**Hand-over after customer visit: coding printer cartridge**

The customer sells handheld and inline printers that mark dates and bar codes on cartons, plastic, glass and metal. They want a disposable thermal inkjet cartridge with its print head built in, and a reusable cap. Their users stop for breaks, and bare nozzles dry out in 10 to 15 minutes.

- Volume: 500,000 a year. A mid-priced disposable: cost matters, but a leak costs the customer more.
- Ink: at least 35 ml printed per cartridge, water- or solvent-based, at 0 to 45 °C. Print height 12.7 mm.
- No drips and no air drawn in, from full to empty, with the nozzles facing sideways or down. The head supplier wants the ink at the nozzles 0.3 to 2.5 kPa below air pressure.
- It fits the existing half-inch bay, whose drawing is attached. Body 78 × 60 mm and 19.2 mm wide, with up to 20 mm allowed over local features. A snout 13.5 mm long and 20 mm deep carries the nozzles.
- The bay's 52 sprung pins meet the contact wall in two mirrored groups of 26 (rows of 11, 11 and 4, at 2.2 mm pitch).
- The bay presses 13 N sideways, and 17.3 N on a latch lug at the end away from the nozzles.
- Filled mass without the cap: 115 g at most.
- Users pull it out with their fingers. The bay leaves 10 mm free beyond the edge opposite the contacts.
- The cap goes on and off by hand, in gloves, many times. It should let go at a thumb push of 5 to 15 N, seal the nozzles and stay off the contacts.

The maker moulds, presses and assembles small disposables. Its thermoforming line can't hold a wall under 0.25 mm.

## Design

**How far below air pressure the ink must stand**

The middle of the tank lies about 52 mm from the nozzles. With the nozzles down, that column of water-based ink takes 0.5 kPa off the suction; with them sideways, the farthest nozzle, 26 mm off the tank's middle, gains or loses 0.3 kPa. To keep the nozzles between 0.3 and 2.5 kPa, the tank must hold 0.8 to 2.2 kPa at its middle, from full to empty.

A block of foam is the simple way. If it gives up two thirds of its ink, 35 ml printed needs about 53 ml filled, which fits. But its suction climbs as the pores drain, and it needs an open vent over the ink, where solvent evaporates. A sealed bag with a spring inside keeps air off the ink, and its suction is set by force over area. I choose the bag.

**Two moving walls, each going 8 mm**

The bag can have one moving side or two. The moving area is a 58.6 × 40.6 mm panel plus half of the 5 mm of free film round it: 63.6 × 45.6 = 2,900 mm². One wall would have to travel 16 mm, and its film would lean at 58° (8 mm each way over a 5 mm span). Two walls travel about 8 mm each, and the lean drops to 39°. The films are therefore sealed to lands 5 mm either side of mid-width, halfway along the stroke. Each skirt starts 4 mm outside its land and ends 4 mm inside it, turned inside out.

The swept volume is 2 × 8 × 2,900 = 46 ml. Priming takes 3 ml, or 7 ml with water-based ink. That ink is heavier, and after only 3 ml the cartridge would weigh about 118 g, over the 115 g allowed.

**A spring that lies flat when the bag is empty**

A conical coil could also lie flat, but it would push on a small circle and let an unguided plate tip. Two bowed leaves of 301 stainless, 0.12 mm thick, bear on each other's tips about 50 mm apart and hold the plates level. Each leaf tapers from 25.5 to 5.1 mm, so that the strain is more even along the arm. A tongue on one tip of each leaf passes through a notch in the other leaf. Each of the four bends in an arm has 9° of preload.

I estimate 2.1 N full and 3.6 N empty. Over 2,900 mm² that is 0.7 to 1.2 kPa. The film skirts add 0.2 to 1.0 kPa by their own stiffness, so I expect 0.9 to 2.2 kPa in all. Leaves tapering from 30 to 6 mm would give 1.4 kPa when empty, and the nozzles would then see 1.4 + 1.0 + 0.3 = 2.7 kPa sideways, over the 2.5 allowed. At the root of a flat arm the stress is 1.8 N × 25.2 mm / 0.061 mm³ = 740 MPa, which full-hard 301, yielding at about 965 MPa, can carry.

Stainless plates, 0.3 mm thick, spread the push. A polypropylene guard overhangs each plate by 1.2 mm, so no steel edge touches the film. The guard is heat staked through four holes, which keeps adhesive out of the bag.

The films are formed from 0.32 mm sheet. The skirt rises 4 mm over 5 mm, so it is 6.4 mm long and averages about 0.32 × 5 / 6.4 = 0.25 mm, the least that the forming line can hold. But its slope is drawn at 45°, and there it thins to about 0.32 × cos 45° = 0.23 mm. Sheet of 0.27 mm would average 0.21 mm. The thicker sheet takes about 0.3 ml of ink, and is (0.32 / 0.27)³ = 1.7 times as stiff in bending, which raises the skirts' share of the suction from 0.6 to 1.0 kPa. That is stiff for a skirt that must turn inside out, so the grade is an elastomeric polypropylene round a 5 µm EVOH barrier.

**Two plastics in one frame**

The films must be heat sealed to polypropylene. The print chip, though, needs a stiff seat that hardly grows. Over a 40 K rise, polypropylene grows about 0.06 mm along the 16 mm chip, and glass-filled PBT about 0.02 mm. One material can't do both jobs.

So the outer frame is PBT with 30% glass, and carries the chip, the bay's locating faces, the lug and a hollow finger grip. The inner frame is polypropylene, moulded into it as a second shot. The two don't bond, so the inner frame shrinks onto a T-shaped rib that runs round the body and onto a bead on the ink pipe. It also forms the chamber for two 15 µm filters and the filling port, which a 3 mm ball closes in a 2.8 mm bore.

The 17.3 N goes from the lug through a 3 mm spine into the frame's corner, over a root of more than 20 mm²: under 1 MPa on average. Bending, at most 4 mm off a root 12 mm long, adds 17.3 × 4 / (3 × 12² / 6) = 1 MPa. Even if one 3 × 0.6 mm side datum takes all 13 N, it sees 7 MPa. This PBT breaks at about 130 MPa.

**Covers that cost little ink**

A moulded cover 1 mm thick would take 0.65 mm more from each plate's travel than 0.35 mm steel: 2 × 0.65 × 2,900 = 3.8 ml, most of my margin, and more than all of it with water-based ink. The covers are therefore pressed steel pans, painted, and held by six barbed tabs each. They aren't sealed, since air must follow the films inward.

**From 52 pins to the chip**

A rigid board on the contact wall would need a second set of joints at the snout's corner. One flexible polyimide circuit, 0.15 mm thick, runs from the pins round the corner to the chip. The model still lists it as PPSU, which must be corrected. It lies in a shallow seat, and its end wraps the far corner of the snout, where a wiper can't lift it. The chip is bought with its nozzle plate, 300 nozzles over 12.7 mm.

**A cap that also guards the contacts**

Tape seals once. A small plug over the snout would leave the contacts bare. The cap is a clear polycarbonate clip over the whole contact wall. Its cup hooks behind the snout, and a slotted latch drops over the lug that the bay already needs. The latch's legs are 2.1 mm thick and its loop 1.4 mm. At 1.8 and 1.2 mm it would let go at an estimated 4 to 4.7 N, under the 5 N asked; a sixth more thickness makes that (7/6)³ × 4 to 4.7 N = 6.4 to 7.5 N. The wall stands 0.8 mm off the contacts. A silicone pad on a springy tongue closes round the nozzles with about 3 N.

**Making and assembly**

At 500,000 a year, two-shot moulding, progressive dies and formed film should all earn their tools. The outer frame parts at mid-width with 1° of draft, and slides form the snout, port and contact wall.

1. Mould the frames, then stake in both filters.
2. Dispense sealant, set the chip by camera, stick on the circuit, fold and bond it, and seal the ends of its window with epoxy.
3. Build each side of the bag: plate, leaf, guard, film.
4. Bring both sides in, press the spring down and seal the films to the lands.
5. Hold the bag flat by vacuum while the covers are pressed on.
6. Fill, press in and stake the ball, prime, and label.
7. Fit the pad to the clip, and the clip to the cartridge.

**Check against the brief**

- Printed ink, 35 ml: 40 to 42 ml estimated, or 36 to 38 ml of water-based ink after its deeper priming, to be tested. About 10 to 12 ml stays behind, so the bag must be filled to the brim, about 55 ml.
- Print height 12.7 mm: met.
- Nozzle suction: 0.4 to 1.7 kPa facing down and up to 2.5 kPa sideways, estimated, right at the limit. To be tested, also at 0 °C, because the films' share depends on their grade and grows in the cold.
- Leaks: to be tested. The vacuum of step 5 can test the bag, but not the ball, nor the unbonded joint round the ink pipe after heat and cold.
- Bay fit: met. The body is 78 × 60 × 19.2 mm, and 19.45 mm over the side datums and label; the snout is 13.5 × 20 mm. All 52 contacts are in place.
- Bay loads, 13 N and 17.3 N: met, by the stresses above.
- Mass, 115 g: not shown until weighed. A solvent fill, at about 0.8 g/ml, comes to about 118 − 52 × 0.2 = 108 g. With water-based ink, priming draws 7 ml instead of 3, which leaves 118 − 4 = 114 g and costs 4 ml of printing. With only 1 g to spare, it must be weighed with the chosen ink.
- Finger grip: met, 8.2 mm beyond the body against 10 mm.
- Cap release, 5 to 15 N: met, at an estimated 6.4 to 7.5 N. The thicker latch puts a sixth more strain in the plastic, to be checked for repeated opening.
- Nozzle seal: to be tested. The pad is squeezed least at the tongue's free end, about 0.16 mm, so the clip's tool must be tuned to the first frames.
- Cap clear of the contacts: met, 0.8 mm.
- Formed wall of 0.25 mm or more: missed, at about 0.23 mm on the skirt's slope. The sheet must be at least 0.25 / cos 45° = 0.354 mm, so say 0.36 mm. Sheet seldom stretches evenly, so its gauge is to be settled by forming trials; 0.36 mm would raise the skirts' suction to 1.0 × (0.36 / 0.32)³ = 1.4 kPa, so the film must be softer too.
- Ink resistance, 0 to 45 °C and repeated capping in gloves: to be tested. Polycarbonate cracks under load in ketones, so for such inks the clip must be of another plastic.
- Cost: not costed. Pieces, tools and assembly must be priced before release.

**Still open**

- Film sheet and spring: the forming trials and the suction test hold up release, and a change of gauge would change the spring's width too.
- Latch: the check for repeated opening holds up release of the clip.
- Filled mass: the weighing holds up both versions. If the water-based one is over, the 0.3 mm pressure plates must be thinner.

design.py (build123d, millimetres) builds the pieces and their assembly, and ends with product, the parts list, where each made piece names the folder of its shop programs. Its other words: bodies: what moves as one, the first standing still; joins: how the copies of a body hold; joints: a tree, each at 0 in the pose drawn; after: joints that move first; holds_by: the pair that keeps a setting, or hand, or load; lifted: off the floor for this move; flexible: thin and springy; springs: their two ends; order: each copy with the way it comes from, and how far; show: about six seconds of the product at work; set: formed after fitting; comes_out: pulls right out; flexes: a piece that bends as the hinge; part_of: the larger machine; in_place: wound, tied or threaded where it sits; limbs: a latch, tab or flap that bends as part of its piece; yearly: how many are made in a year; spec: the ratings, loads, sizes and flows of such a product; turn: leaves its place by turning.

FILE: design.py
"""Half-inch thermal inkjet cartridge, 42 ml, in its capping clip.

x runs from the nozzle face, y from the contact wall, z from the middle of the width.
"""
from functools import cache
from math import cos, pi, radians, sin, tan

from build123d import *


DRAFT, CLIP_DRAFT = 1, 0.6
SLOPE, FLARE = tan(radians(DRAFT)), tan(radians(CLIP_DRAFT))

# Outer frame: fits the half-inch cartridge bay
LENGTH, DEPTH, WIDTH, CORNER_R = 91.5, 60, 19.2, 14
SNOUT_L, SNOUT_D, SNOUT_R, TIP_R, EDGE_R = 13.5, 20, 2, 1.2, 0.25
HALF = WIDTH / 2
RIM = 1.1
WALL = 1.8
KEY_X, KEY_NECK, KEY_HEAD = 8, (1.1, 1.2), (0.8, 2.8)  # a T rib that the inner frame shrinks onto: its start; height and width of neck and head
KEY_TOP = WALL + KEY_NECK[0] + KEY_HEAD[0]
PIPE_X, PIPE_WALL, PIPE_BEAD = 5.4, 1.1, (0.9, 0.5)  # the standpipe's end and wall; length and height of the bead that the inner frame shrinks round
# Outlines are corners (x, y, radius)
GRIP = [(73, 59.5, 0), (75.8, 60, 3), (82.7, 68.5, 1), (90, 64.8, 1), (88.5, 55.2, 6), (89.2, 52, 0), (80, 52, 0)]
GRIP_HOLLOW = [(76.6, 59.3, 0), (83, 67.2, 0.3), (88.8, 64.2, 0.3), (87.3, 54.5, 0)]
GRIP_WEB = 1.2
POCKETS, POCKET_DEPTH = [(44.7, 7, 7), (54.2, 9.2, 10.6)], 0.6  # middle, length, width
RIM_STEP = (27, 42, 0.1)  # from y, to y, depth
LUG_X, LUG_TIP, LUG_RAMP, LUG_W, SPINE_W = 88.3, (LENGTH, 3.9), 1.1, 4, 3
SPINE = [(LENGTH - CORNER_R, 0, 0), (LUG_X + 0.5, 0, 0), (LUG_X, 6.5, 0), (LENGTH - CORNER_R, 1, 0)]
CATCH_ANGLE = 60
CROSS_RIB = (87, 88.8, 2.4, 15)  # from x, to x, front y, width
UPPER_DATUM, DATUM_Y = (79.5, 2), -0.3  # x and length; the plane of the upper and front datums
DATUM_X, CORNER_DATUM = -0.15, (5, 2)  # the plane of the bottom datum; how far the front datum and this one run from the snout's corner
DATUM_INSET, SIDE_DATUM = 0.75, (3, 0.6, 0.15)  # length, width and height, on the rim's flat
SIDE_DATUMS = [(20, DATUM_INSET), (72, DATUM_INSET), (58, DEPTH - DATUM_INSET)]  # round the centre of mass
PORT_Y, BOSS_D, BOSS_SUNK, BOSS_PROUD = 39.3, 13.5, 0.7, 0.1
NECK_D = 5.5
PLUG_X, PLUG_D = 55, 3.6  # gate plug of the second shot
BALL_D, PORT_MOUTH = 3, 4.2
BALL_X, PORT_RING, PORT_D, PORT_THROAT = SNOUT_L + BALL_D / 2, 2.6, 2.8, 2.5  # the seat is 0.2 tight, and its mouth is staked to a ring over the ball

# Covers: shallow pans, whose rolled edge stands in a rebate of the rim
COVER_T, COVER_GAP, COVER_R, COVER_BEND = 0.35, 0.15, 2.2, 0.6
COVER_STEP, STEP_ANGLE, STEP_R = (3.9, 2.4), 75, (0.35, 1.35)  # the rim steps in at the snout's front corner: where, how steeply, and its two radii
SKIRT_H, TAB_W, TAB_H = 1.2, 4, 2.8
TAB_POCKET, BARB_W, BARB_L, BARB_TIP = 4.2, 4.6, 1, 3.6  # a barb on each edge of a tab bites 0.2 into its pocket
TAB_X = (7.5, 32, 72)
# Where the tabs meet the rim, in opposite pairs, and the way that each faces
TABS = [*[(x, RIM, -90) for x in TAB_X], *[(x, (DEPTH if x > SNOUT_L else SNOUT_D) - RIM, 90) for x in TAB_X]]

# Inner frame and filters
BAND, LAND_Z, COLLAR_X = 4.7, 5, 6.6  # its inner face from the outside; height of the sealing lands; its face behind the standpipe
FILTER_X, FILTER_L, FILTER_W, FILTER_T, FILTER_Z = 13.1, 9.2, 7, 0.15, 1.5
FILTER_LAP, FILTER_PLAY, BEAD_W, BEAD_H = 0.8, 0.3, 0.9, 0.6
SLOT, THROAT = (13, 1.8), (4.8, 1.5)  # the ink's way at the die, and at the filter chamber

# Spring bag, drawn brim full. Priming draws 3 ml and lifts the plates off the covers; the rest of the stroke gives 40 to 42. With water-based ink it draws 7, which leaves 36 to 38
BAG_X, BAG_Y = (SNOUT_L + LENGTH) / 2, DEPTH / 2
FILM_STOCK, FILM_T = 0.32, 0.31  # the skirt thins to about 0.25
FILM_GAP, FILM_SKIRT, FILM_R, FILM_ROOT_R, FILM_DRAFT = 0.5, 5, 0.8, 1.2, 45  # the skirt slopes across its span, so that it turns inside out and follows the plate
PLATE_T, PLATE_R, GUARD_T, GUARD_LAP = 0.3, 4, 0.3, 1.2
GUARD_L, GUARD_W = LENGTH - SNOUT_L - 2 * (BAND + FILM_SKIRT), DEPTH - 2 * (BAND + FILM_SKIRT)
STAKE_D, STAKE_HEAD, STAKE_DIMPLE, STAKE_PITCH = 2, (2.8, 0.15), (5, 0.1), (44, 28)  # the guard is melted through four holes in its plate
FILM_Z = HALF - COVER_T - FILM_T
PLATE_Z = FILM_Z - GUARD_T - PLATE_T
SPRING_T, SPRING_W, SPRING_TIP, CROWN, EAR = 0.12, 25.5, 5.1, 3, 4  # a leaf is welded by its ears, which carry none of its load
BENDS, BEND_PITCH, BEND_R, BOW_ANGLE = 4, 6, 1.2, 7.5  # in each arm
SPRING_FREE = 9  # degrees of preload in each bend: 2.1 N full to 3.6 N empty. The free tips point outward, so the two leaves cross as they meet
TONGUE_L, TONGUE_W, TONGUE_TIP, NOTCH_W = 1.5, 2.4, 1.2, 2.7  # each leaf's tapered tongue leads itself through the other's notch
STROKE = 8  # both leaves then lie flat

# Contact circuit: one flex from the 52-pad face of the half-inch bay, round the snout's corner, to the die
FLEX_X1, FLEX_W, FLEX_T, FLEX_SEAT, FOLD_R = 39.4, 17.4, 0.15, 0.2, 0.8
FLAP_X = 2.7  # its end wraps the snout's far corner, so that the printer's wiper can't lift it
FLEX_FACE, SEAT_Z = FLEX_SEAT - FLEX_T, FLEX_W / 2 + 0.2
COVERLAY, COVERLAY_SLOPE = 0.05, 45  # the contacts lie bare in its windows, whose edges its adhesive bevels
CONTACT_X, CONTACT_PITCH, CONTACT_SIZE, CONTACT_R = 15.9, 2.2, (1.6, 1.5), 0.2
CONTACT_ROWS, CONTACT_COLUMNS, SHORT_ROW = (7.4, 5.45, 3.5), 11, 4
CONTACTS = [(CONTACT_X + n * CONTACT_PITCH, side * y) for side in (1, -1) for y, first in zip(CONTACT_ROWS, (0, 0, CONTACT_COLUMNS - SHORT_ROW)) for n in range(first, CONTACT_COLUMNS)]
FLEX_HOLES, FLEX_HOLE_D = [(10, 3.9), (10, -3.9), (33.4, 0), (37.7, 0)], 1.2

# Printhead: the die lies behind the flex, its nozzle plate flush in a window
HEAD_Y, SWATH = SNOUT_D / 2, 12.7
DIE_L, DIE_W, DIE_T, DIE_PLAY, GLUE_T = 16, 5.2, 0.55, 0.35, 0.2
HEAD_WINDOW, HEAD_WINDOW_R, NOZZLE_PLAY = (13.6, 3), 0.5, 0.1
SEAT_X = FLEX_SEAT + DIE_T + GLUE_T
ENCAP_PITCH, ENCAP = 14.3, (5.6, 1.1, 0.3)  # the two beads: length, width and height

# Label
LABEL_X0, LABEL_X1, LABEL_Y, LABEL_T, LABEL_R = 34.8, 75.3, 12.7, 0.1, 0.8
LABEL_WRAP, LABEL_BEND = 16, 0.3

# Clip
CLIP_T, CLIP_PLAY, CLIP_EDGE_R = 1.35, 0.3, 0.8
CLIP_IN, CLIP_FRONT = HALF + CLIP_PLAY, -2.1
CLIP_OUT, CLIP_BACK = CLIP_IN + CLIP_T, CLIP_FRONT + CLIP_T
HOOK_X, HOOK_Y = 3.8, SNOUT_D + 0.1
CUP_X, CUP_Y, CUP_STEP, BAR_Z = -1.7, HOOK_Y + CLIP_T, 5.1, 7.3
CHEEK_Y, CHEEK_KNEES, CHEEK_CURVE, CHEEK_TIP, CHEEK_EDGE_R = 8.6, (6.9, 20.2, 79.1), (82.4, -1.3), (86.4, 0.7), 0.5
STRIP_X, STRIP_W = 14, 12.6
RIB_X0, RIB_X1, RIB_Y = 74.8, 76.4, -2.3
GATE_X, DIMPLE_D, DIMPLE_H, PIP_D = 40.3, 5.6, 0.35, 1.4
HOLDER_TILT, HOLDER_L, HOLDER_T, HOLDER_R, HOLDER_EDGE_R = 3, 28.4, 1.5, 2.5, 0.7
ROOT_POST = (0.5, 2.2)  # a post ties each corner of the holder's root to the cup: how far it stands proud, and its depth
WINDOW = (12.5, 17.8, 7.6, 0.3)  # along the holder, length, width, depth
BED_X, BED_Y, BED_R = -1.1, 19.6, 4  # the pad lies on a raised bed of the holder: its face, and where it turns down toward the tip
PEG = (25.6, 5.5, 1.2, 1.7)  # along the holder, length, width and height: on its inner face, in a hole of the pad's tail
LEG_Y, LATCH_W, LATCH_SLOT, BEAD_R = -1.25, 16, 5.2, 1.1
LATCH_T = (2.1, 2.1, 1.4, 1.4, 1.4, 1.4, 1.4)  # at each corner: the legs taper into the loop
LATCH = [(RIB_X1 - 0.5, LEG_Y, 0), (81.6, LEG_Y, 13), (86.2, 1.8, 1.3), (89.6, -0.4, 2), (92.3, 1.6, 2.5), (93.3, 6, 3), (94.4, 8.1, 0)]
CATCH, CATCH_PLAY, HEEL, LATCH_ROOT, LATCH_LIFT, SWING = 0.7, 0.03, 0.7, (84.3, 0.2), 13, 12
LEAD_ANGLE, LEAD_RUN, LEAD_W = 60, 2.4, 2.4  # a rib that leads the barb over the lug and draws the clip home

# Cap pad
PAD_L, PAD_W, PAD_T, PAD_R, PAD_OPENING = 27.7, 10.4, 0.9, 2.5, (16.4, 6.6)
LIP_Y, LIP_W, LIP_R = -3.3, 7.4, 2
LIP_BARB, PEG_GRIP = 0.4, 0.2  # the tail's hole is so much smaller than its peg
SEAL_TIP, SEAL_TAPER = 0.3, 10
SQUEEZE = 0.55  # at about 3 N, tongue and latch give 0.3 of this and the pad the rest, 13% of its height
SEAL_TILT = 1  # the seal stands higher toward the tongue's free end, by as much as that gives
VENT_W = 0.3  # a long groove in the pad's back lets air out as it is squeezed, and next to no vapour
VENT = [(-2, 17.5, 0), (-2, 18.9, 0.3), (PAD_W, 18.9, 0)]  # across and along the bed

LIFT = CLIP_OUT + CUP_Y * FLARE
# Inner face of the pad holder: x across it, y along it, z outward
HOLDER = Plane((CUP_X, CLIP_FRONT, 0), x_dir=(0, 0, 1), z_dir=(-cos(radians(HOLDER_TILT)), -sin(radians(HOLDER_TILT)), 0))
BED = Plane((BED_X, 0, 0), x_dir=(0, 0, 1), z_dir=(-1, -FLARE, 0))  # likewise; it leans by the clip's draft
LOW = (Align.CENTER, Align.CENTER, Align.MIN)


def rounded(corners):
    """A face through corners (x, y, radius)."""
    area = sum(a[0] * b[1] - a[1] * b[0] for a, b in zip(corners, [*corners[1:], corners[0]]))
    face = Face(Wire.make_polygon([c[:2] for c in corners[:: 1 if area > 0 else -1]]))
    for x, y, r in corners:
        if r:
            face = face.fillet_2d(r, [face.vertices().sort_by_distance((x, y, 0))[0]])
    return face


def block(x0, x1, y0, y1, z0, z1):
    return Solid.make_box(x1 - x0, y1 - y0, z1 - z0, Plane((x0, y0, z0)))


def drafted(face, z0, z1):
    """A prism from z0 that narrows by the draft toward z1."""
    prism = Solid.extrude(face, (0, 0, abs(z1 - z0)))
    prism = prism.draft(prism.faces() - prism.faces().filter_by(Plane.XY), Plane.XY, DRAFT)
    return Pos(0, 0, z0) * (prism if z1 > z0 else prism.mirror(Plane.XY))


def body_corners(inset, least=0.6):
    """The cartridge's outline, set in by inset."""
    return [(inset, inset, least), (LENGTH - inset, inset, CORNER_R - inset), (LENGTH - inset, DEPTH - inset, CORNER_R - inset),
            (SNOUT_L + inset, DEPTH - inset, CORNER_R - inset), (SNOUT_L + inset, SNOUT_D - inset, SNOUT_R + inset),
            (inset, SNOUT_D - inset, max(TIP_R - inset, least))]


def cover_corners(inset):
    """The outline inside the rim, with its step."""
    more, angle = inset - RIM, radians(STEP_ANGLE)
    x, y, radius = COVER_STEP[0] + more * tan(angle / 2), COVER_STEP[1] + more, COVER_R - more
    return [(inset, y, radius), (x, y, STEP_R[0] + more), (x + (y - inset) / tan(angle), inset, STEP_R[1] - more), *body_corners(inset, radius)[1:]]


def tab_places(z):
    return [Pos(x, y, z) * Rot(0, 0, angle) for x, y, angle in TABS]


def past_catch(run, lift=CATCH_PLAY):
    """A point on the lug's catch face, run inward from its tip, and lifted off it."""
    return LUG_TIP[0] - run, LUG_TIP[1] + run * tan(radians(CATCH_ANGLE)) + lift


def flex_path(lift, play=0):
    """The flex's way round the snout, lifted off its seat, and longer by play at each end."""
    near, far = FLEX_SEAT - lift, SNOUT_D - FLEX_SEAT + lift
    return [(FLEX_X1 + play, near, 0), (near, near, FOLD_R + lift), (near, far, FOLD_R + lift), (FLAP_X + play, far, 0)]


def standpipe(x0=SEAT_X, x1=None, wall=0):
    """The ink's way from the die's seat to the filter chamber; or a length of it, with a wall round it."""
    end = FILTER_X - FILTER_L / 2 + FILTER_LAP
    with BuildPart() as way:
        for x in (x0, x1 or end + 0.2):
            with BuildSketch(Plane.YZ.offset(x)), Locations((HEAD_Y, 0)):
                RectangleRounded(*[a + (b - a) * (x - SEAT_X) / (end - SEAT_X) + 2 * wall for a, b in zip(SLOT, THROAT)], 0.4 + wall)
        loft()
    return way.part


@cache
def make_outer_frame():
    """One half is built and mirrored; the details that slides form come after."""
    with BuildPart() as grip:
        add(drafted(rounded(GRIP), 0, HALF))
        add(drafted(rounded(GRIP_HOLLOW), HALF, GRIP_WEB / 2), mode=Mode.SUBTRACT)
    with BuildPart() as key:
        extrude(rounded(body_corners(WALL - 0.3)), KEY_NECK[1] / 2)
        add(drafted(rounded(body_corners(WALL + KEY_NECK[0])), 0, KEY_HEAD[1] / 2))
        add(drafted(rounded(body_corners(KEY_TOP)), KEY_HEAD[1], 0), mode=Mode.SUBTRACT)
        split(bisect_by=Plane.YZ.offset(KEY_X))
    with BuildPart() as frame:
        add(drafted(rounded(body_corners(0)), 0, HALF))
        fillet(frame.edges().group_by(Axis.Z)[-1], EDGE_R)
        add(grip.part)
        # Latch lug on its spine, the rib across the corner, and the upper datum
        x0, x1, y, width = CROSS_RIB
        add(drafted(rounded([(x0, y, 0.3), (x1, y, 0.3), (x1, y + 5, 0), (x0, y + 2.5, 0)]), 0, width / 2))
        add(drafted(rounded(SPINE), 0, SPINE_W / 2))
        add(drafted(rounded([(LUG_X, -0.1, 0), (LUG_TIP[0] - LUG_RAMP, -0.1, 0.4), (*LUG_TIP, 0), (*past_catch(LUG_TIP[0] - LUG_X, 0), 0)]), 0, LUG_W / 2))
        with Locations((UPPER_DATUM[0], 0)):
            Box(UPPER_DATUM[1], -2 * DATUM_Y, SPINE_W / 2, align=LOW)
        # Bottom and front datums, beside the flex and proud of it
        add(block(DATUM_X, CORNER_DATUM[0], DATUM_Y, RIM / 2, SEAT_Z, HALF) + block(DATUM_X, RIM / 2, DATUM_Y, CORNER_DATUM[1], SEAT_Z, HALF))
        # The room, with the key round its middle
        add(drafted(rounded(cover_corners(WALL)), HALF, 0), mode=Mode.SUBTRACT)
        add(key.part)
        # Rebate for the cover's edge, and pockets for its tabs
        extrude(Pos(0, 0, HALF - SKIRT_H) * rounded(cover_corners(RIM)), SKIRT_H, mode=Mode.SUBTRACT)
        with Locations(*tab_places(HALF)):
            Box(1, TAB_POCKET, TAB_H + 0.2, align=(Align.MAX, Align.CENTER, Align.MAX), mode=Mode.SUBTRACT)
        add(block(SNOUT_L, SNOUT_L + RIM, *RIM_STEP[:2], HALF - RIM_STEP[2], HALF), mode=Mode.SUBTRACT)
        mirror(about=Plane.XY)
        with Locations(Pos(0, 0, -HALF - SIDE_DATUM[2])), Locations(*SIDE_DATUMS):
            Box(*SIDE_DATUM, align=LOW)
        # Seat of the flex, along the contact wall and round the snout; two pockets
        inside = flex_path(0, 0.3)
        extrude(rounded([*inside, (inside[-1][0], SNOUT_D + 1, 0), (-1, SNOUT_D + 1, 0), (-1, -1, 0), (inside[0][0], -1, 0)]), SEAT_Z, both=True, mode=Mode.SUBTRACT)
        with BuildSketch(Plane.XZ):
            for x, length, width in POCKETS:
                with Locations((x, 0)):
                    RectangleRounded(length, width, 0.3)
        extrude(amount=-POCKET_DEPTH, mode=Mode.SUBTRACT)
        # Snout: pocket of the die, standpipe with its bead
        add([standpipe(WALL - 0.3, PIPE_X, PIPE_WALL), standpipe(PIPE_X - PIPE_BEAD[0], PIPE_X, PIPE_WALL + PIPE_BEAD[1])])
        add(standpipe(), mode=Mode.SUBTRACT)
        with BuildSketch(Plane.YZ), Locations((HEAD_Y, 0)):
            RectangleRounded(DIE_L + 2 * DIE_PLAY, DIE_W + 2 * DIE_PLAY, 0.3)
        extrude(amount=SEAT_X, mode=Mode.SUBTRACT)
        # Holes that key the inner frame
        with Locations(Plane((SNOUT_L, PORT_Y, 0), z_dir=(-1, 0, 0))):
            CounterBoreHole(NECK_D / 2, BOSS_D / 2, BOSS_SUNK, BAND)
        with Locations(Plane((PLUG_X, DEPTH, 0), z_dir=(0, 1, 0))):
            CounterSinkHole(PLUG_D / 2, PLUG_D / 2 + 0.5, BAND)
    return frame.part


def fill_port(mouth=PORT_D):
    """Lead-in, mouth, the ball's seat, and the throat that it stops against."""
    with BuildPart() as port:
        with BuildSketch(Pos(SNOUT_L - BOSS_PROUD, PORT_Y) * Plane.XY):
            seat = BALL_X - SNOUT_L + BOSS_PROUD
            bore = [(0, PORT_MOUTH), (0.4, mouth), (seat - 0.8, mouth), (seat - 0.5, PORT_D), (seat + 0.5, PORT_D), (seat + 0.8, PORT_THROAT), (BAND + 1, PORT_THROAT)]
            Polygon((BAND + 1, 0), (0, 0), *[(x, diameter / 2) for x, diameter in bore], align=None)
        revolve(axis=Axis((0, PORT_Y, 0), (1, 0, 0)))
    return port.part


@cache
def make_inner_frame(staked=True):
    """The second shot. Its bead round each filter stands upright as moulded, and is then melted over the mesh; the port's mouth is staked after filling."""
    inset = BAND - LAND_Z * SLOPE
    room = rounded([(max(x, COLLAR_X), y, radius) for x, y, radius in body_corners(inset, 1)])
    bead_l, bead_w = FILTER_L + 2 * BEAD_W, FILTER_W + 2 * BEAD_W
    seat_l, seat_w = FILTER_L + FILTER_PLAY, FILTER_W + FILTER_PLAY
    lip = (seat_l * seat_w - (FILTER_L - 2 * FILTER_LAP) * (FILTER_W - 2 * FILTER_LAP)) * (BEAD_H - FILTER_T)
    bead_h = BEAD_H if staked else BEAD_H + lip / (bead_l * bead_w - seat_l * seat_w)
    with BuildPart() as inner:
        extrude(rounded(body_corners(WALL - 0.3)), LAND_Z)
        add(drafted(room, LAND_Z, 0), mode=Mode.SUBTRACT)
        # Filter chamber: it stands lower than the lands, so ink passes under the film to the mesh; its beads stand clear of them, for the staking tool
        add(block(WALL, FILTER_X + bead_l / 2, WALL, SNOUT_D - WALL, 0, FILTER_Z))
        with Locations((FILTER_X, HEAD_Y)):
            Box(bead_l, bead_w, FILTER_Z + bead_h, align=LOW)
            Box(FILTER_L - 2 * FILTER_LAP, FILTER_W - 2 * FILTER_LAP, LAND_Z, align=LOW, mode=Mode.SUBTRACT)
        with Locations((FILTER_X, HEAD_Y, FILTER_Z)):
            Box(seat_l, seat_w, FILTER_T if staked else bead_h, align=LOW, mode=Mode.SUBTRACT)
        mirror(about=Plane.XY)
        # Fill boss and gate plug
        with Locations(Plane((SNOUT_L - BOSS_PROUD, PORT_Y, 0), z_dir=(1, 0, 0))):
            Cylinder(BOSS_D / 2, BOSS_PROUD + BOSS_SUNK, align=LOW)
            Cylinder(NECK_D / 2, WALL + 0.5, align=LOW)
        with Locations(Plane((PLUG_X, DEPTH - 0.05, 0), z_dir=(0, -1, 0))):
            Cylinder(PLUG_D / 2 + 0.6, WALL, align=LOW)
        add([make_outer_frame(), standpipe(), fill_port(PORT_RING if staked else PORT_D)], mode=Mode.SUBTRACT)
    return inner.part


def make_filter():
    with BuildPart() as mesh:
        with BuildSketch():
            Rectangle(FILTER_L, FILTER_W)
            with GridLocations(1.25, 1.25, 6, 4):
                Rectangle(1, 1, mode=Mode.SUBTRACT)
        extrude(amount=FILTER_T)
    return mesh.part

def film_form(skin=0):
    """The room under the film, or with skin its outer side."""
    rise, lean = FILM_Z - LAND_Z, radians(FILM_DRAFT)
    foot = (FILM_R + skin) * tan(pi / 4 - lean / 2) + rise * tan(lean)  # how far the dome's foot stands out from the guard
    with BuildPart() as form:
        extrude(Pos(0, 0, LAND_Z + skin) * rounded(cover_corners(WALL + FILM_GAP)), -skin or -0.6)
        with BuildSketch(Plane.XY.offset(LAND_Z + skin)), Locations((BAG_X, BAG_Y)):
            RectangleRounded(GUARD_L + 2 * foot, GUARD_W + 2 * foot, PLATE_R + GUARD_LAP + foot)
        extrude(amount=rise, taper=FILM_DRAFT)
        fillet(form.faces().filter_by(Plane.XY).sort_by(Axis.Z)[1].inner_wires()[0].edges(), FILM_ROOT_R - skin)
        fillet(form.edges().group_by(Axis.Z)[-1], FILM_R + skin)
    return form.part


def make_upper_film():
    with BuildPart() as film:
        add(film_form(FILM_T))
        add(film_form(), mode=Mode.SUBTRACT)
    return film.part


def make_lower_film():
    return mirror(make_upper_film(), Plane.XY)


def make_guard(staked=True):
    with BuildPart() as guard:
        with BuildSketch():
            RectangleRounded(GUARD_L, GUARD_W, PLATE_R + GUARD_LAP)
        extrude(amount=GUARD_T)
        if staked:
            with GridLocations(*STAKE_PITCH, 2, 2), Locations((0, 0, -PLATE_T - STAKE_HEAD[1])):
                Cylinder(STAKE_D / 2, PLATE_T + STAKE_HEAD[1], align=LOW)
                Cylinder(STAKE_HEAD[0] / 2, STAKE_HEAD[1], align=LOW)
            with GridLocations(*STAKE_PITCH, 2, 2), Locations((0, 0, GUARD_T - STAKE_DIMPLE[1])):
                Cylinder(STAKE_DIMPLE[0] / 2, STAKE_DIMPLE[1], align=LOW, mode=Mode.SUBTRACT)
    return guard.part

def make_plate():
    with BuildPart() as plate:
        with BuildSketch():
            RectangleRounded(GUARD_L - 2 * GUARD_LAP, GUARD_W - 2 * GUARD_LAP, PLATE_R)
            with GridLocations(*STAKE_PITCH, 2, 2):
                Circle(STAKE_D / 2, mode=Mode.SUBTRACT)
        extrude(amount=PLATE_T)
    return plate.part


def spring_arm():
    """The middle line of an arm, as (distance along the strip, x, z): its bends, where it crosses the other leaf, and its tip."""
    points = [(CROWN / 2, CROWN / 2, PLATE_Z - SPRING_T / 2)]
    for n, run in enumerate([*[BEND_PITCH] * (BENDS - 1), None, TONGUE_L], 1):
        (along, x, z), angle = points[-1], radians(min(n, BENDS) * BOW_ANGLE)
        run = run or (z - SPRING_T / 2 / cos(angle)) / sin(angle)
        points.append((along + run, x + run * cos(angle), z - run * sin(angle)))
    return points


def spring_edge(way, stations):
    """Half of a leaf's outline, from ear to ear through corners (x, y) at the arm's stations. It tapers for an even strain, and ends in the tongue (way 1) or the notch (-1)."""
    lengths = [p[0] for p in spring_arm()[:-1]]
    taper = [(x, (SPRING_W + (SPRING_TIP - SPRING_W) * (along - lengths[0]) / (lengths[-1] - lengths[0])) / 2) for x, along in zip(stations, lengths)]
    cross, tip = stations[-2:]
    end = [(cross, TONGUE_W / 2), (tip, TONGUE_TIP / 2)] if way > 0 else [(tip, SPRING_TIP / 2), (tip, NOTCH_W / 2), (cross, NOTCH_W / 2)]
    side = [(CROWN / 2 - 0.2, SPRING_W / 2 + EAR), (CROWN / 2 - 0.2, SPRING_W / 2), *taper, *end]
    return [(way * x, way * y) for x, y in [*side, *[(x, -y) for x, y in side[::-1]]]]


def strip(path, thickness):
    """A band along a path of corners (x, y, radius), with square ends; its thickness is even, or given at each corner."""
    walls = thickness if isinstance(thickness, tuple) else [thickness] * len(path)
    line = Wire.make_polygon([p[:2] for p in path], close=False)
    turns = [0, *[(b[0] - a[0]) * (c[1] - b[1]) - (b[1] - a[1]) * (c[0] - b[0]) for a, b, c in zip(path, path[1:], path[2:])], 0]
    ways = [e % 0 for e in line.order_edges()]
    sides = []
    for side in (0.5, -0.5):
        row = []
        for (x, y, r), wall, turn, a, b in zip(path, walls, turns, [ways[0], *ways], [*ways, ways[-1]]):
            mitre = (a + b) * (side * wall / (1 + a.dot(b)))
            row.append((x - mitre.Y, y + mitre.X, r and r - side * wall * (1 if turn > 0 else -1)))
        sides.append(row)
    return rounded(sides[0] + sides[1][::-1])


def make_spring():
    """One leaf of the bow; the other is the same, turned over."""
    arm = spring_arm()
    path = [*[(x, z, BEND_R + SPRING_T / 2) for _, x, z in arm[:BENDS]], (arm[-1][1] + 1, arm[-1][2] - tan(radians(BENDS * BOW_ANGLE)), 0)]
    with BuildPart() as spring:
        with BuildSketch(Plane.XZ):
            add(strip([*[(-x, z, r) for x, z, r in path[::-1]], *path], SPRING_T))
        extrude(amount=SPRING_W, both=True)
        with BuildSketch():
            add(rounded([(x, y, 0) for way in (1, -1) for x, y in spring_edge(way, [p[1] for p in arm])]))
        extrude(amount=HALF, both=True, mode=Mode.INTERSECT)
    return spring.part


def cover_form(skin=0, height=2 * TAB_H):
    """The room under the cover, or with skin its outer side, down to a height under the show face."""
    with BuildPart() as form:
        extrude(Pos(0, 0, HALF - height) * rounded(cover_corners(RIM + COVER_GAP + COVER_T - skin)), height - COVER_T + skin)
        fillet(form.edges().group_by(Axis.Z)[-1], COVER_BEND + skin)
    return form.part


def make_upper_cover():
    with BuildPart() as tab:
        with BuildSketch(Plane.YZ.offset(-COVER_GAP)):
            edge = [(BARB_TIP / 2, -TAB_H), (BARB_W / 2, BARB_L - TAB_H), (TAB_W / 2, BARB_L - TAB_H), (TAB_W / 2, -SKIRT_H)]
            Polygon(*edge, *[(-y, z) for y, z in edge[::-1]], align=None)
        extrude(amount=-COVER_T)
    with BuildPart() as cover:
        add(cover_form(COVER_T, SKIRT_H))
        add(cover_form(), mode=Mode.SUBTRACT)
        with Locations(*tab_places(HALF)):
            add(tab.part)
    return cover.part


def make_lower_cover():
    return mirror(make_upper_cover(), Plane.XY)


def flat_flex():
    """In the flex as it is made, flat: the x of the head's window, and of the flap's end."""
    start, fold = FLEX_SEAT + FOLD_R, pi / 2 * (FOLD_R + FLEX_T / 2)
    head = start - fold - (HEAD_Y - start)
    return head, 2 * head - FLAP_X


def make_contact_circuit(folded=True):
    """The flex, contacts up. It is made flat, and is folded round the snout once it is stuck on."""
    middle, (head_x, end_x) = FLEX_T / 2, flat_flex()
    if folded:
        path = [(x, FLEX_SEAT - y, radius) for x, y, radius in flex_path(middle)]
        head = Plane((FLEX_SEAT, 0, FLEX_SEAT - HEAD_Y), x_dir=(0, 0, 1), z_dir=(-1, 0, 0))
    else:
        path, head = [(FLEX_X1, middle, 0), (end_x, middle, 0)], Pos(head_x, 0) * Plane.XY
    with BuildPart() as flex:
        with BuildSketch(Plane.XZ):
            add(strip(path, FLEX_T))
        extrude(amount=FLEX_W / 2, both=True)
        with BuildSketch(head):
            RectangleRounded(*HEAD_WINDOW, HEAD_WINDOW_R)
        extrude(amount=FLEX_T, mode=Mode.SUBTRACT)
        with Locations(*FLEX_HOLES):
            Hole(FLEX_HOLE_D / 2, FLEX_T)
        with BuildSketch(Plane.XY.offset(FLEX_T)), Locations(*CONTACTS):
            RectangleRounded(*CONTACT_SIZE, CONTACT_R)
        extrude(amount=-COVERLAY, taper=COVERLAY_SLOPE, mode=Mode.SUBTRACT)
    return flex.part


def make_printhead():
    """Heater die with its nozzle plate."""
    with BuildPart() as head:
        with BuildSketch(Plane.YZ.offset(FLEX_SEAT)):
            Rectangle(DIE_L, DIE_W)
        extrude(amount=DIE_T)
        with BuildSketch(Plane.YZ.offset(FLEX_SEAT)):
            RectangleRounded(*[v - 2 * NOZZLE_PLAY for v in HEAD_WINDOW], HEAD_WINDOW_R - NOZZLE_PLAY)
        extrude(amount=-FLEX_T)
        with BuildSketch(Plane.YZ), GridLocations(0, 1, 1, 2):
            Rectangle(SWATH, 0.2)
        extrude(amount=SEAT_X, mode=Mode.SUBTRACT)
    return head.part


def make_sealant():
    """The loop of epoxy between the die and its seat; it is thick enough to take up their unequal growth."""
    with BuildPart() as loop:
        with BuildSketch(Plane.YZ.offset(SEAT_X)), Locations((HEAD_Y, 0)):
            RectangleRounded(DIE_L, DIE_W, 0.5)
            RectangleRounded(SLOT[0] + 0.4, SLOT[1] + 0.4, 0.6, mode=Mode.SUBTRACT)
        extrude(amount=-GLUE_T)
    return loop.part


def make_encapsulant():
    """A bead of epoxy across each end of the head's window; it also runs in round the bonds."""
    with BuildPart() as bead:
        with BuildSketch(Plane.YZ.offset(FLEX_FACE)):
            SlotOverall(*ENCAP[:2], rotation=90)
        extrude(amount=-ENCAP[2], taper=30)
    return bead.part


def make_ball():
    with BuildPart() as ball:
        Sphere(BALL_D / 2)
    return ball.part


def make_label():
    top, back = HALF + LABEL_T / 2, DEPTH + LABEL_T / 2
    with BuildPart() as label:
        with BuildSketch(Plane.YZ.offset(LABEL_X0)):
            add(strip([(LABEL_Y, top, 0), (back, top, LABEL_BEND + LABEL_T / 2), (back, HALF - LABEL_WRAP, 0)], LABEL_T))
        extrude(amount=LABEL_X1 - LABEL_X0)
        fillet(label.edges().filter_by(Axis.Z).group_by(Axis.Y)[0] + label.edges().filter_by(Axis.Y).group_by(Axis.Z)[0], LABEL_R)
    return label.part


def flared(z0, z1, lean0=1, lean1=1, x0=-10, x1=100):
    """A slab along x between two heights, each of which leans by the draft along y."""
    ends = [(y, z0 + lean0 * y * FLARE) for y in (-10, 40)] + [(y, z1 + lean1 * y * FLARE) for y in (40, -10)]
    return Solid.extrude(Face(Wire.make_polygon([(x0, y, z) for y, z in ends])), (x1 - x0, 0, 0))


def hook_window():
    """The inside of the cup, open through the clip's front under the hook."""
    x0 = CUP_X + CLIP_T
    side = rounded([(x0 - 10 * FLARE, -10, 0), (CUP_STEP, -10, 0), (CUP_STEP, CUP_Y, 0), (x0 + CUP_Y * FLARE, CUP_Y, 0)])
    return Solid.extrude(side, (0, 0, 12)) & flared(BAR_Z, CLIP_IN + 0.1, lean1=-1)


def on_holder(along, lift=0):
    """(x, y) of a point along the holder, lifted off its inner face."""
    return tuple(HOLDER.from_local_coords((0, along, -lift)))[:2]


def pad_bed():
    """The raised bed on the holder's inner face; a ramp leads down from its far end."""
    root = CLIP_FRONT + 0.5
    side = [(*on_holder(0.5, -0.5), 0), (BED_X - root * FLARE, root, 0), (BED_X - BED_Y * FLARE, BED_Y, BED_R), (*on_holder(PAD_L), 0), (*on_holder(PAD_L, -0.5), 0)]
    with BuildPart() as bed:
        extrude(rounded(side), PAD_W / 2, both=True)
    return bed.part


@cache
def make_clip():
    """Channel over the contact wall: hooks behind the snout at one end, a slotted latch over the lug at the other."""
    with BuildPart() as cheek:
        extrude(rounded([(CUP_X, CLIP_FRONT, 0), (HOOK_X, CLIP_FRONT, 0.5), (HOOK_X, CLIP_BACK, 0.3), (RIB_X0, CLIP_BACK, 0), (RIB_X0, CHEEK_CURVE[1], 0),
                         (*CHEEK_CURVE, 12), (*CHEEK_TIP, 1), (CHEEK_KNEES[2], CHEEK_Y, 0), (CHEEK_KNEES[1], CHEEK_Y, 0.5),
                         (CHEEK_KNEES[0], CUP_Y, 0.5), (CUP_X, CUP_Y, 0.4)]), 12)
        add(flared(CLIP_IN, CLIP_OUT, x0=CUP_STEP) + flared(BAR_Z, CLIP_OUT, x1=CUP_STEP), mode=Mode.INTERSECT)
        fillet(cheek.edges().sort_by_distance((*CHEEK_CURVE, CLIP_OUT))[0], CHEEK_EDGE_R)
        add(hook_window(), mode=Mode.SUBTRACT)
        add(block(CUP_X + 1, HOOK_X, HOOK_Y, CUP_Y, 0, 12) & flared(BAR_Z, CLIP_IN + 0.5))
    with BuildPart() as latch:
        with BuildSketch():
            add(strip(LATCH, LATCH_T))
            with Locations(LATCH[-1][:2]):
                Circle(BEAD_R)
        extrude(amount=LATCH_W)
        add(flared(-1, LATCH_W / 2, 0, -1), mode=Mode.INTERSECT)
        # The slot for the lug; the bar that closes it carries the barb, and the rib of its lead-in
        (x, y), heel = past_catch(CATCH), LUG_TIP[1] - HEEL
        extrude(rounded([(x, heel, 0), (x, y + 0.3, 0), (*LATCH[-1][:2], 0), (*LATCH[-2][:2], 0), (LUG_TIP[0] + 1.2, heel, 0)]), LATCH_SLOT / 2 - 0.1)
        lead = (x + LEAD_RUN, y + 0.1 + LEAD_RUN * tan(radians(LEAD_ANGLE)))
        extrude(rounded([(x, heel, 0), (x, y + 0.1, 0), (*lead, 0.4), (LATCH[-1][0], LATCH[-1][1] + BEAD_R - 0.1, 0), (*LATCH[-2][:2], 0)]), LEAD_W / 2)
        add(latch_window(), mode=Mode.SUBTRACT)
    with BuildPart() as holder:  # a free tongue
        with BuildSketch(HOLDER) as plate:
            Rectangle(STRIP_W, HOLDER_L, align=(Align.CENTER, Align.MIN))
            fillet(plate.vertices().group_by(Axis.Y)[-1], HOLDER_R)
        extrude(amount=HOLDER_T)
        split(bisect_by=Plane.XZ.offset(-CLIP_FRONT), keep=Keep.BOTTOM)
        fillet(holder.faces().filter_by(HOLDER).sort_by(Axis.X)[0].edges(), HOLDER_EDGE_R)
        with BuildSketch(HOLDER.offset(HOLDER_T)), Locations((0, WINDOW[0])):
            RectangleRounded(WINDOW[2], WINDOW[1], 1.5)
        extrude(amount=-WINDOW[3], mode=Mode.SUBTRACT)
        with BuildSketch(HOLDER), Locations((0, PEG[0])):
            SlotOverall(*PEG[1:3])
        extrude(amount=-PEG[3])
    with BuildPart() as clip:
        # Front wall, the strip that carries the holder, the rail that keeps it off the contacts, and the cross rib
        add(block(STRIP_X, RIB_X0, CLIP_FRONT, CLIP_BACK, 0, CLIP_IN))
        fillet(clip.edges().filter_by(Axis.X).group_by(Axis.Z)[-1].sort_by(Axis.Y)[0], CLIP_EDGE_R)
        add(block(CUP_X - 0.5, STRIP_X, CLIP_FRONT, CLIP_BACK, 0, STRIP_W / 2))
        add(block(STRIP_X, RIB_X0, CLIP_BACK, 0.1, SEAT_Z, CLIP_IN + 0.5))
        with BuildSketch(Plane.YZ.offset(RIB_X0)):
            top = LEG_Y + LATCH_T[0] / 2
            add(rounded([(RIB_Y, 0, 0), (top, 0, 0), (top, CLIP_OUT + top * FLARE, 0), (RIB_Y, CLIP_OUT + RIB_Y * FLARE, 1.4)]))
        extrude(amount=RIB_X1 - RIB_X0)
        add([cheek.part, latch.part])
        add(block(CUP_X - ROOT_POST[0], CUP_X + CLIP_T, CLIP_FRONT, CLIP_FRONT + ROOT_POST[1], PAD_W / 2 + 0.3, BAR_Z + 0.5))
        mirror(about=Plane.XY)
        # Pad holder, and the slot for the pad's lip
        add([holder.part, pad_bed()])
        add(block(BED_X, BED_X + PAD_T, CLIP_FRONT - 1, CLIP_BACK, -LIP_W / 2, LIP_W / 2), mode=Mode.SUBTRACT)
        # Gate dimple, with the wall bulged behind it
        radius = (DIMPLE_D**2 / 4 + DIMPLE_H**2) / (2 * DIMPLE_H)
        for y, mode in ((CLIP_BACK, Mode.ADD), (CLIP_FRONT, Mode.SUBTRACT)):
            with BuildSketch(Pos(GATE_X, y) * Plane.XY):
                with BuildLine():
                    Polyline((0, DIMPLE_H), (0, 0), (DIMPLE_D / 2, 0))
                    RadiusArc((0, DIMPLE_H), (DIMPLE_D / 2, 0), radius)
                make_face()
            revolve(axis=Axis((GATE_X, 0, 0), (0, 1, 0)), mode=mode)
        with Locations(Plane((GATE_X, RIB_Y, 0), z_dir=(0, 1, 0))):
            Cylinder(PIP_D / 2, 1, align=LOW)
    return clip.part


def latch_window():
    """The slot between the latch's legs. It ends in a notch between barb and heel, into which the pad draws the lug's tip."""
    notch, barb, heel = past_catch(-CATCH_PLAY), past_catch(CATCH), LUG_TIP[1] - HEEL
    side = rounded([(RIB_X1, -10, 0), (LUG_TIP[0] + 3, -10, 0), (LUG_TIP[0] + 3, heel, 0), (notch[0] + 0.1, heel, 0), (*notch, 0), (*barb, 0), (RIB_X1, barb[1], 0)])
    return Solid.extrude(side, (0, 0, 5)) & flared(-1, LATCH_SLOT / 2, 0, -1)


def make_cap_pad():
    """A thin soft frame that seals round the nozzles; the holder's bed closes its back. Drawn unsqueezed."""
    face = Plane.YZ.offset(BED_X + PAD_T)
    crest = Plane(Pos(FLEX_FACE + SQUEEZE, HEAD_Y) * Rot(0, 0, -SEAL_TILT) * Plane.YZ.location)
    with BuildPart() as pad:
        with BuildSketch(HOLDER) as outline:
            Rectangle(PAD_W, PAD_L, align=(Align.CENTER, Align.MIN))
            fillet(outline.vertices().group_by(Axis.Y)[-1], PAD_R)
        extrude(amount=-4)
        side = [(-5, CLIP_BACK, 0), (face.origin.X, CLIP_BACK, 0), (face.origin.X, BED_Y, BED_R + PAD_T), (*on_holder(PAD_L + 0.3, PAD_T), 0), (*on_holder(PAD_L + 0.3, -1), 0)]
        extrude(rounded(side), PAD_W, both=True, mode=Mode.INTERSECT)
        with BuildSketch(HOLDER), Locations((0, PEG[0])):
            SlotOverall(PEG[1] - PEG_GRIP, PEG[2] - PEG_GRIP)
        extrude(amount=-2 * PEG[3], mode=Mode.SUBTRACT)
        add(pad_bed(), mode=Mode.SUBTRACT)
        with BuildSketch(crest):
            RectangleRounded(*[v + 2 * SEAL_TIP for v in PAD_OPENING], 1 + SEAL_TIP)
        extrude(amount=-SQUEEZE - PAD_T, taper=-SEAL_TAPER)
        with BuildSketch(face), Locations((HEAD_Y, 0)):
            RectangleRounded(*PAD_OPENING, 1)
        extrude(amount=5, both=True, mode=Mode.SUBTRACT)
        with BuildSketch(BED):
            add(strip(VENT, VENT_W))
        extrude(amount=-VENT_W, mode=Mode.SUBTRACT)
        # The lip passes through the strip, and its round head catches outside
        head, neck = LIP_W / 2 + LIP_BARB, LIP_W / 2
        edge = [(CLIP_BACK + 0.5, neck, 0), (CLIP_FRONT, neck, 0), (CLIP_FRONT, head, 0.15), (LIP_Y, head - 1, LIP_R)]
        with BuildSketch(face):
            add(rounded([*edge, *[(y, -z, r) for y, z, r in edge[::-1]]]))
        extrude(amount=-PAD_T)
    return pad.part

if __name__ == "__main__":
    body = Pos(0, 0, LIFT)
    bag = body * Pos(BAG_X, BAG_Y)
    sides = (Rot(0, 0, 0), Rot(0, 180, 0))
    mesh, leaf, plate, guard, bead = make_filter(), make_spring(), make_plate(), make_guard(), make_encapsulant()
    assembly = Compound(children=[
        body * make_outer_frame(),  # Outer frame-1
        body * make_inner_frame(),  # Inner frame-1
        *[body * Pos(FILTER_X, HEAD_Y) * side * Pos(0, 0, FILTER_Z) * mesh for side in sides],  # Filter
        *[bag * side * leaf for side in sides],  # Bow spring
        *[bag * side * Pos(0, 0, PLATE_Z) * plate for side in sides],  # Pressure plate
        *[bag * side * Pos(0, 0, PLATE_Z + PLATE_T) * guard for side in sides],  # Edge guard
        body * make_upper_film(),  # Upper film-1
        body * make_lower_film(),  # Lower film-1
        body * make_upper_cover(),  # Upper cover-1
        body * make_lower_cover(),  # Lower cover-1
        body * Pos(0, FLEX_SEAT, 0) * Rot(90, 0, 0) * make_contact_circuit(),  # Contact circuit-1
        body * Pos(0, HEAD_Y) * make_printhead(),  # Printhead-1
        body * make_sealant(),  # Head sealant-1
        *[body * Pos(0, HEAD_Y + way * ENCAP_PITCH / 2) * bead for way in (-1, 1)],  # Encapsulant
        body * Pos(BALL_X, PORT_Y, 0) * make_ball(),  # Fill ball-1
        body * make_label(),  # Label-1
        body * make_clip(),  # Clip-1
        body * make_cap_pad(),  # Cap pad-1
    ])

product = {
    "name": "Half-inch thermal inkjet cartridge, 42 ml, with capping clip",
    "yearly": 500000,
    "pieces": {
        "Outer frame": {"folder": "outer_frame", "material": "PBT-GF30", "finish": "#38383c plastic"},  # it carries the die, and solvent ink wets its standpipe
        "Inner frame": {"folder": "inner_frame", "material": "PP", "finish": "#d0d2de plastic", "set": True},
        "Filter": {"bought": f"woven stainless filter mesh 15 micron, {FILTER_L} x {FILTER_W}", "material": "stainless steel 316", "finish": "stainless steel", "grams": 0.03},
        "Bow spring": {"folder": "bow_spring", "material": "stainless spring steel 301", "finish": "stainless steel", "flexible": True},
        "Pressure plate": {"folder": "pressure_plate", "material": "stainless steel 304", "finish": "stainless steel"},
        "Edge guard": {"folder": "edge_guard", "material": "PP", "finish": "white plastic", "set": True},
        # The films are coextruded: elastomeric PP (a propylene-ethylene copolymer, modulus 20 MPa) round a 5 micron barrier of EVOH
        "Upper film": {"folder": "upper_film", "material": "PP", "finish": "#b8bcc0 plastic", "flexible": True},
        "Lower film": {"folder": "lower_film", "material": "PP", "finish": "#b8bcc0 plastic", "flexible": True},
        "Upper cover": {"folder": "upper_cover", "material": "steel DC01", "finish": "#2c2c2d paint"},
        "Lower cover": {"folder": "lower_cover", "material": "steel DC01", "finish": "#2c2c2d paint"},
        "Contact circuit": {"folder": "contact_circuit", "material": "PPSU", "finish": "#3c2824 plastic", "set": True},
        "Printhead": {"bought": "thermal inkjet heater die with nozzle plate, 300 nozzles, 600 dpi, 12.7 mm, 30 ohm", "material": "silicon", "finish": "#3c3836 plastic", "grams": 0.1},
        "Head sealant": {"bought": "epoxy resin, solvent resistant, dispensed", "material": "epoxy", "finish": "black plastic", "grams": 0.02},
        "Encapsulant": {"bought": "epoxy resin, encapsulant, dispensed", "material": "epoxy", "finish": "#8c9c98 plastic", "grams": 0.002},
        "Fill ball": {"bought": "BALL 3", "material": "stainless steel 316", "finish": "chrome"},
        "Label": {"folder": "label", "material": "card", "finish": "#e8e7ee plastic", "flexible": True},  # adhesive label stock
        "Clip": {"folder": "clip", "material": "PC", "finish": "clear"},
        "Cap pad": {"folder": "cap_pad", "material": "silicone", "finish": "#a4ccee plastic"},  # 20 Shore A
    },

    "bodies": {"cartridge": [], "upper plate": ["Bow spring-1", "Pressure plate-1", "Edge guard-1"], "lower plate": ["Bow spring-2", "Pressure plate-2", "Edge guard-2"],
               "clip": ["Clip-1", "Cap pad-1"]},
    "joins": [
        ["Inner frame-1", "Outer frame-1", "overmould"],
        ["Filter-1", "Inner frame-1", "stake"], ["Filter-2", "Inner frame-1", "stake"],
        ["Bow spring-1", "Pressure plate-1", "weld"], ["Bow spring-2", "Pressure plate-2", "weld"],  # a laser spot at the end of each ear
        ["Edge guard-1", "Pressure plate-1", "stake"], ["Edge guard-2", "Pressure plate-2", "stake"],  # so no adhesive lies in the ink
        ["Upper film-1", "Edge guard-1", "weld"], ["Lower film-1", "Edge guard-2", "weld"],  # heat sealed in the middle, over 30 x 10; the rest must stay free to lift
        ["Upper film-1", "Inner frame-1", "weld"], ["Lower film-1", "Inner frame-1", "weld"],  # heat sealed all round
        ["Upper cover-1", "Outer frame-1", "press"], ["Lower cover-1", "Outer frame-1", "press"],  # by the tabs' barbs; air enters round the tabs
        ["Contact circuit-1", "Outer frame-1", "glue"],
        ["Head sealant-1", "Outer frame-1", "glue"], ["Head sealant-1", "Printhead-1", "glue"],
        ["Printhead-1", "Contact circuit-1", "glue"],  # the die's gold bumps are bonded to the flex's 52 lands, gold to gold, in adhesive
        *[[f"Encapsulant-{n}", other, "glue"] for n in (1, 2) for other in ("Contact circuit-1", "Printhead-1")],
        ["Fill ball-1", "Inner frame-1", "press"],  # and staked in
        ["Label-1", "Upper cover-1", "glue"], ["Label-1", "Outer frame-1", "glue"], ["Cap pad-1", "Clip-1", "snap"],
    ],
    "joints": [
        # The plates hang in the films and have no guide; they draw in together, from the covers until the spring is flat
        {"name": "upper draw", "type": "slide", "on": "cartridge", "moves": "upper plate", "at": [BAG_X, BAG_Y, LIFT + FILM_Z], "axis": [0, 0, -1], "range": [0, STROKE], "holds_by": "load", "flexes": "Upper film-1"},
        {"name": "lower draw", "type": "slide", "on": "cartridge", "moves": "lower plate", "at": [BAG_X, BAG_Y, LIFT - FILM_Z], "axis": [0, 0, 1], "range": [0, STROKE], "holds_by": "load", "flexes": "Lower film-1"},
        # The clip has no pivot: it rocks on its hooks behind the snout, and is then free
        {"name": "uncap", "type": "turn-slide", "on": "cartridge", "moves": "clip", "at": [HOOK_X, SNOUT_D, LIFT], "axis": [-1, 0, 0], "about": [0, 0, -1],
         "range": {"slide": [0, 50], "turn": [0, SWING]}, "after": {"latch": LATCH_LIFT, "uncap.turn": SWING},
         "comes_out": True, "lifted": True, "holds_by": ["Clip-1", "Outer frame-1"]},
    ],
    "limbs": [{"name": "latch", "of": "Clip-1", "box": [[LATCH[2][0], -3, -HALF], [LENGTH + 6, 11, HALF]], "at": [*LATCH_ROOT, 0], "axis": [0, 0, -1], "range": [0, LATCH_LIFT]}],
    "springs": [{"copy": "Bow spring-1", "from": ["cartridge", [BAG_X, BAG_Y, LIFT]], "to": ["upper plate", [BAG_X, BAG_Y, LIFT + PLATE_Z]]},
                {"copy": "Bow spring-2", "from": ["cartridge", [BAG_X, BAG_Y, LIFT]], "to": ["lower plate", [BAG_X, BAG_Y, LIFT - PLATE_Z]]}],
    "order": [
        {"put": ["Outer frame-1"]},
        {"put": ["Inner frame-1"], "from": [0, 0, 1], "travel": 20},  # moulded in place
        {"put": ["Filter-1"], "from": [0, 0, 1], "travel": 15},
        {"put": ["Filter-2"], "from": [0, 0, -1], "travel": 15},
        {"put": ["Head sealant-1"], "in_place": "poured"},
        {"put": ["Printhead-1"], "from": [-1, 0, 0], "travel": 15},  # a camera sets the nozzles to the datums
        # The flat flex is stuck on the contact wall; its head end is then folded down over the nozzle plate, bonded to the die, and wrapped round the far corner
        {"put": ["Contact circuit-1"], "from": [0, -1, 0], "travel": 25},
        {"put": ["Encapsulant-1", "Encapsulant-2"], "in_place": "poured"},
        # Each side of the bag is built aside, where an anvil backs the plate
        *[{"group": side, "steps": [{"put": [f"Pressure plate-{n}"]}, {"put": [f"Bow spring-{n}"], "from": [0, 0, -way], "travel": 15},
                                    {"put": [f"Edge guard-{n}"], "from": [0, 0, way], "travel": 10}, {"put": [f"{side} film-1"], "from": [0, 0, way], "travel": 10}]}
          for n, side, way in ((1, "Upper", 1), (2, "Lower", -1))],
        # The sealing heads carry them in, press the spring down, and seal the films' flanges on the lands
        {"put": ["@Lower"], "from": [0, 0, -1], "travel": 25},
        {"put": ["@Upper"], "from": [0, 0, 1], "travel": 25},
        # With the nozzles taped, a vacuum at the port tests the bag, and keeps it flat until both covers are on
        {"put": ["Upper cover-1"], "from": [0, 0, 1], "travel": 15},
        {"put": ["Lower cover-1"], "from": [0, 0, -1], "travel": 15},
        {"put": ["Fill ball-1"], "from": [-1, 0, 0], "travel": 20},  # after the ink, which is no piece here
        {"put": ["Label-1"], "from": [0, 1, 1], "travel": 25},
        {"group": "cap", "steps": [{"put": ["Clip-1"]}, {"put": ["Cap pad-1"], "path": [[1.2, 0, 0], [0, 30, 0]]}]},
        {"put": ["@cap"], "turn": {"at": [HOOK_X, SNOUT_D, LIFT], "axis": [0, 0, -1], "angle": SWING}, "path": [[-8, 0, 0], [0, -30, 0]]},
    ],
    "show": [
        {"move": {"latch": LATCH_LIFT}, "seconds": 0.5}, {"move": {"uncap.turn": SWING}, "seconds": 0.9}, {"move": {"uncap.slide": 30, "latch": 0}, "seconds": 1},
        {"move": {"upper draw": STROKE, "lower draw": STROKE}, "seconds": 1.5},
        {"move": {"uncap.slide": 0, "latch": LATCH_LIFT}, "seconds": 1}, {"move": {"uncap.turn": 0}, "seconds": 0.8}, {"move": {"latch": 0}, "seconds": 0.3},
    ],
    "part_of": "coding printer",
    "spec": {
        "size": [100, 71, 23], "volts": 10,
        "hot": {"Printhead-1": 60},  # the die as a whole; a resistor is hot for microseconds only
        "loads": [{"on": "Outer frame-1", "newtons": 17.3, "way": [-1, 0, 0], "at": [LUG_TIP[0] - 0.5, 2, LIFT]},
                  {"on": "Outer frame-1", "newtons": 13, "way": [0, 0, -1], "at": [BAG_X, 0.5, LIFT + HALF]}],
        # From the bag through the filters to the die's back; the 0.02 bar is suction
        "flows": [{"of": "ink", "bar": 0.02, "in": [BAG_X, 10, LIFT], "out": [SEAT_X + 0.5, HEAD_Y, LIFT], "bore": 0.5}],
    },
}
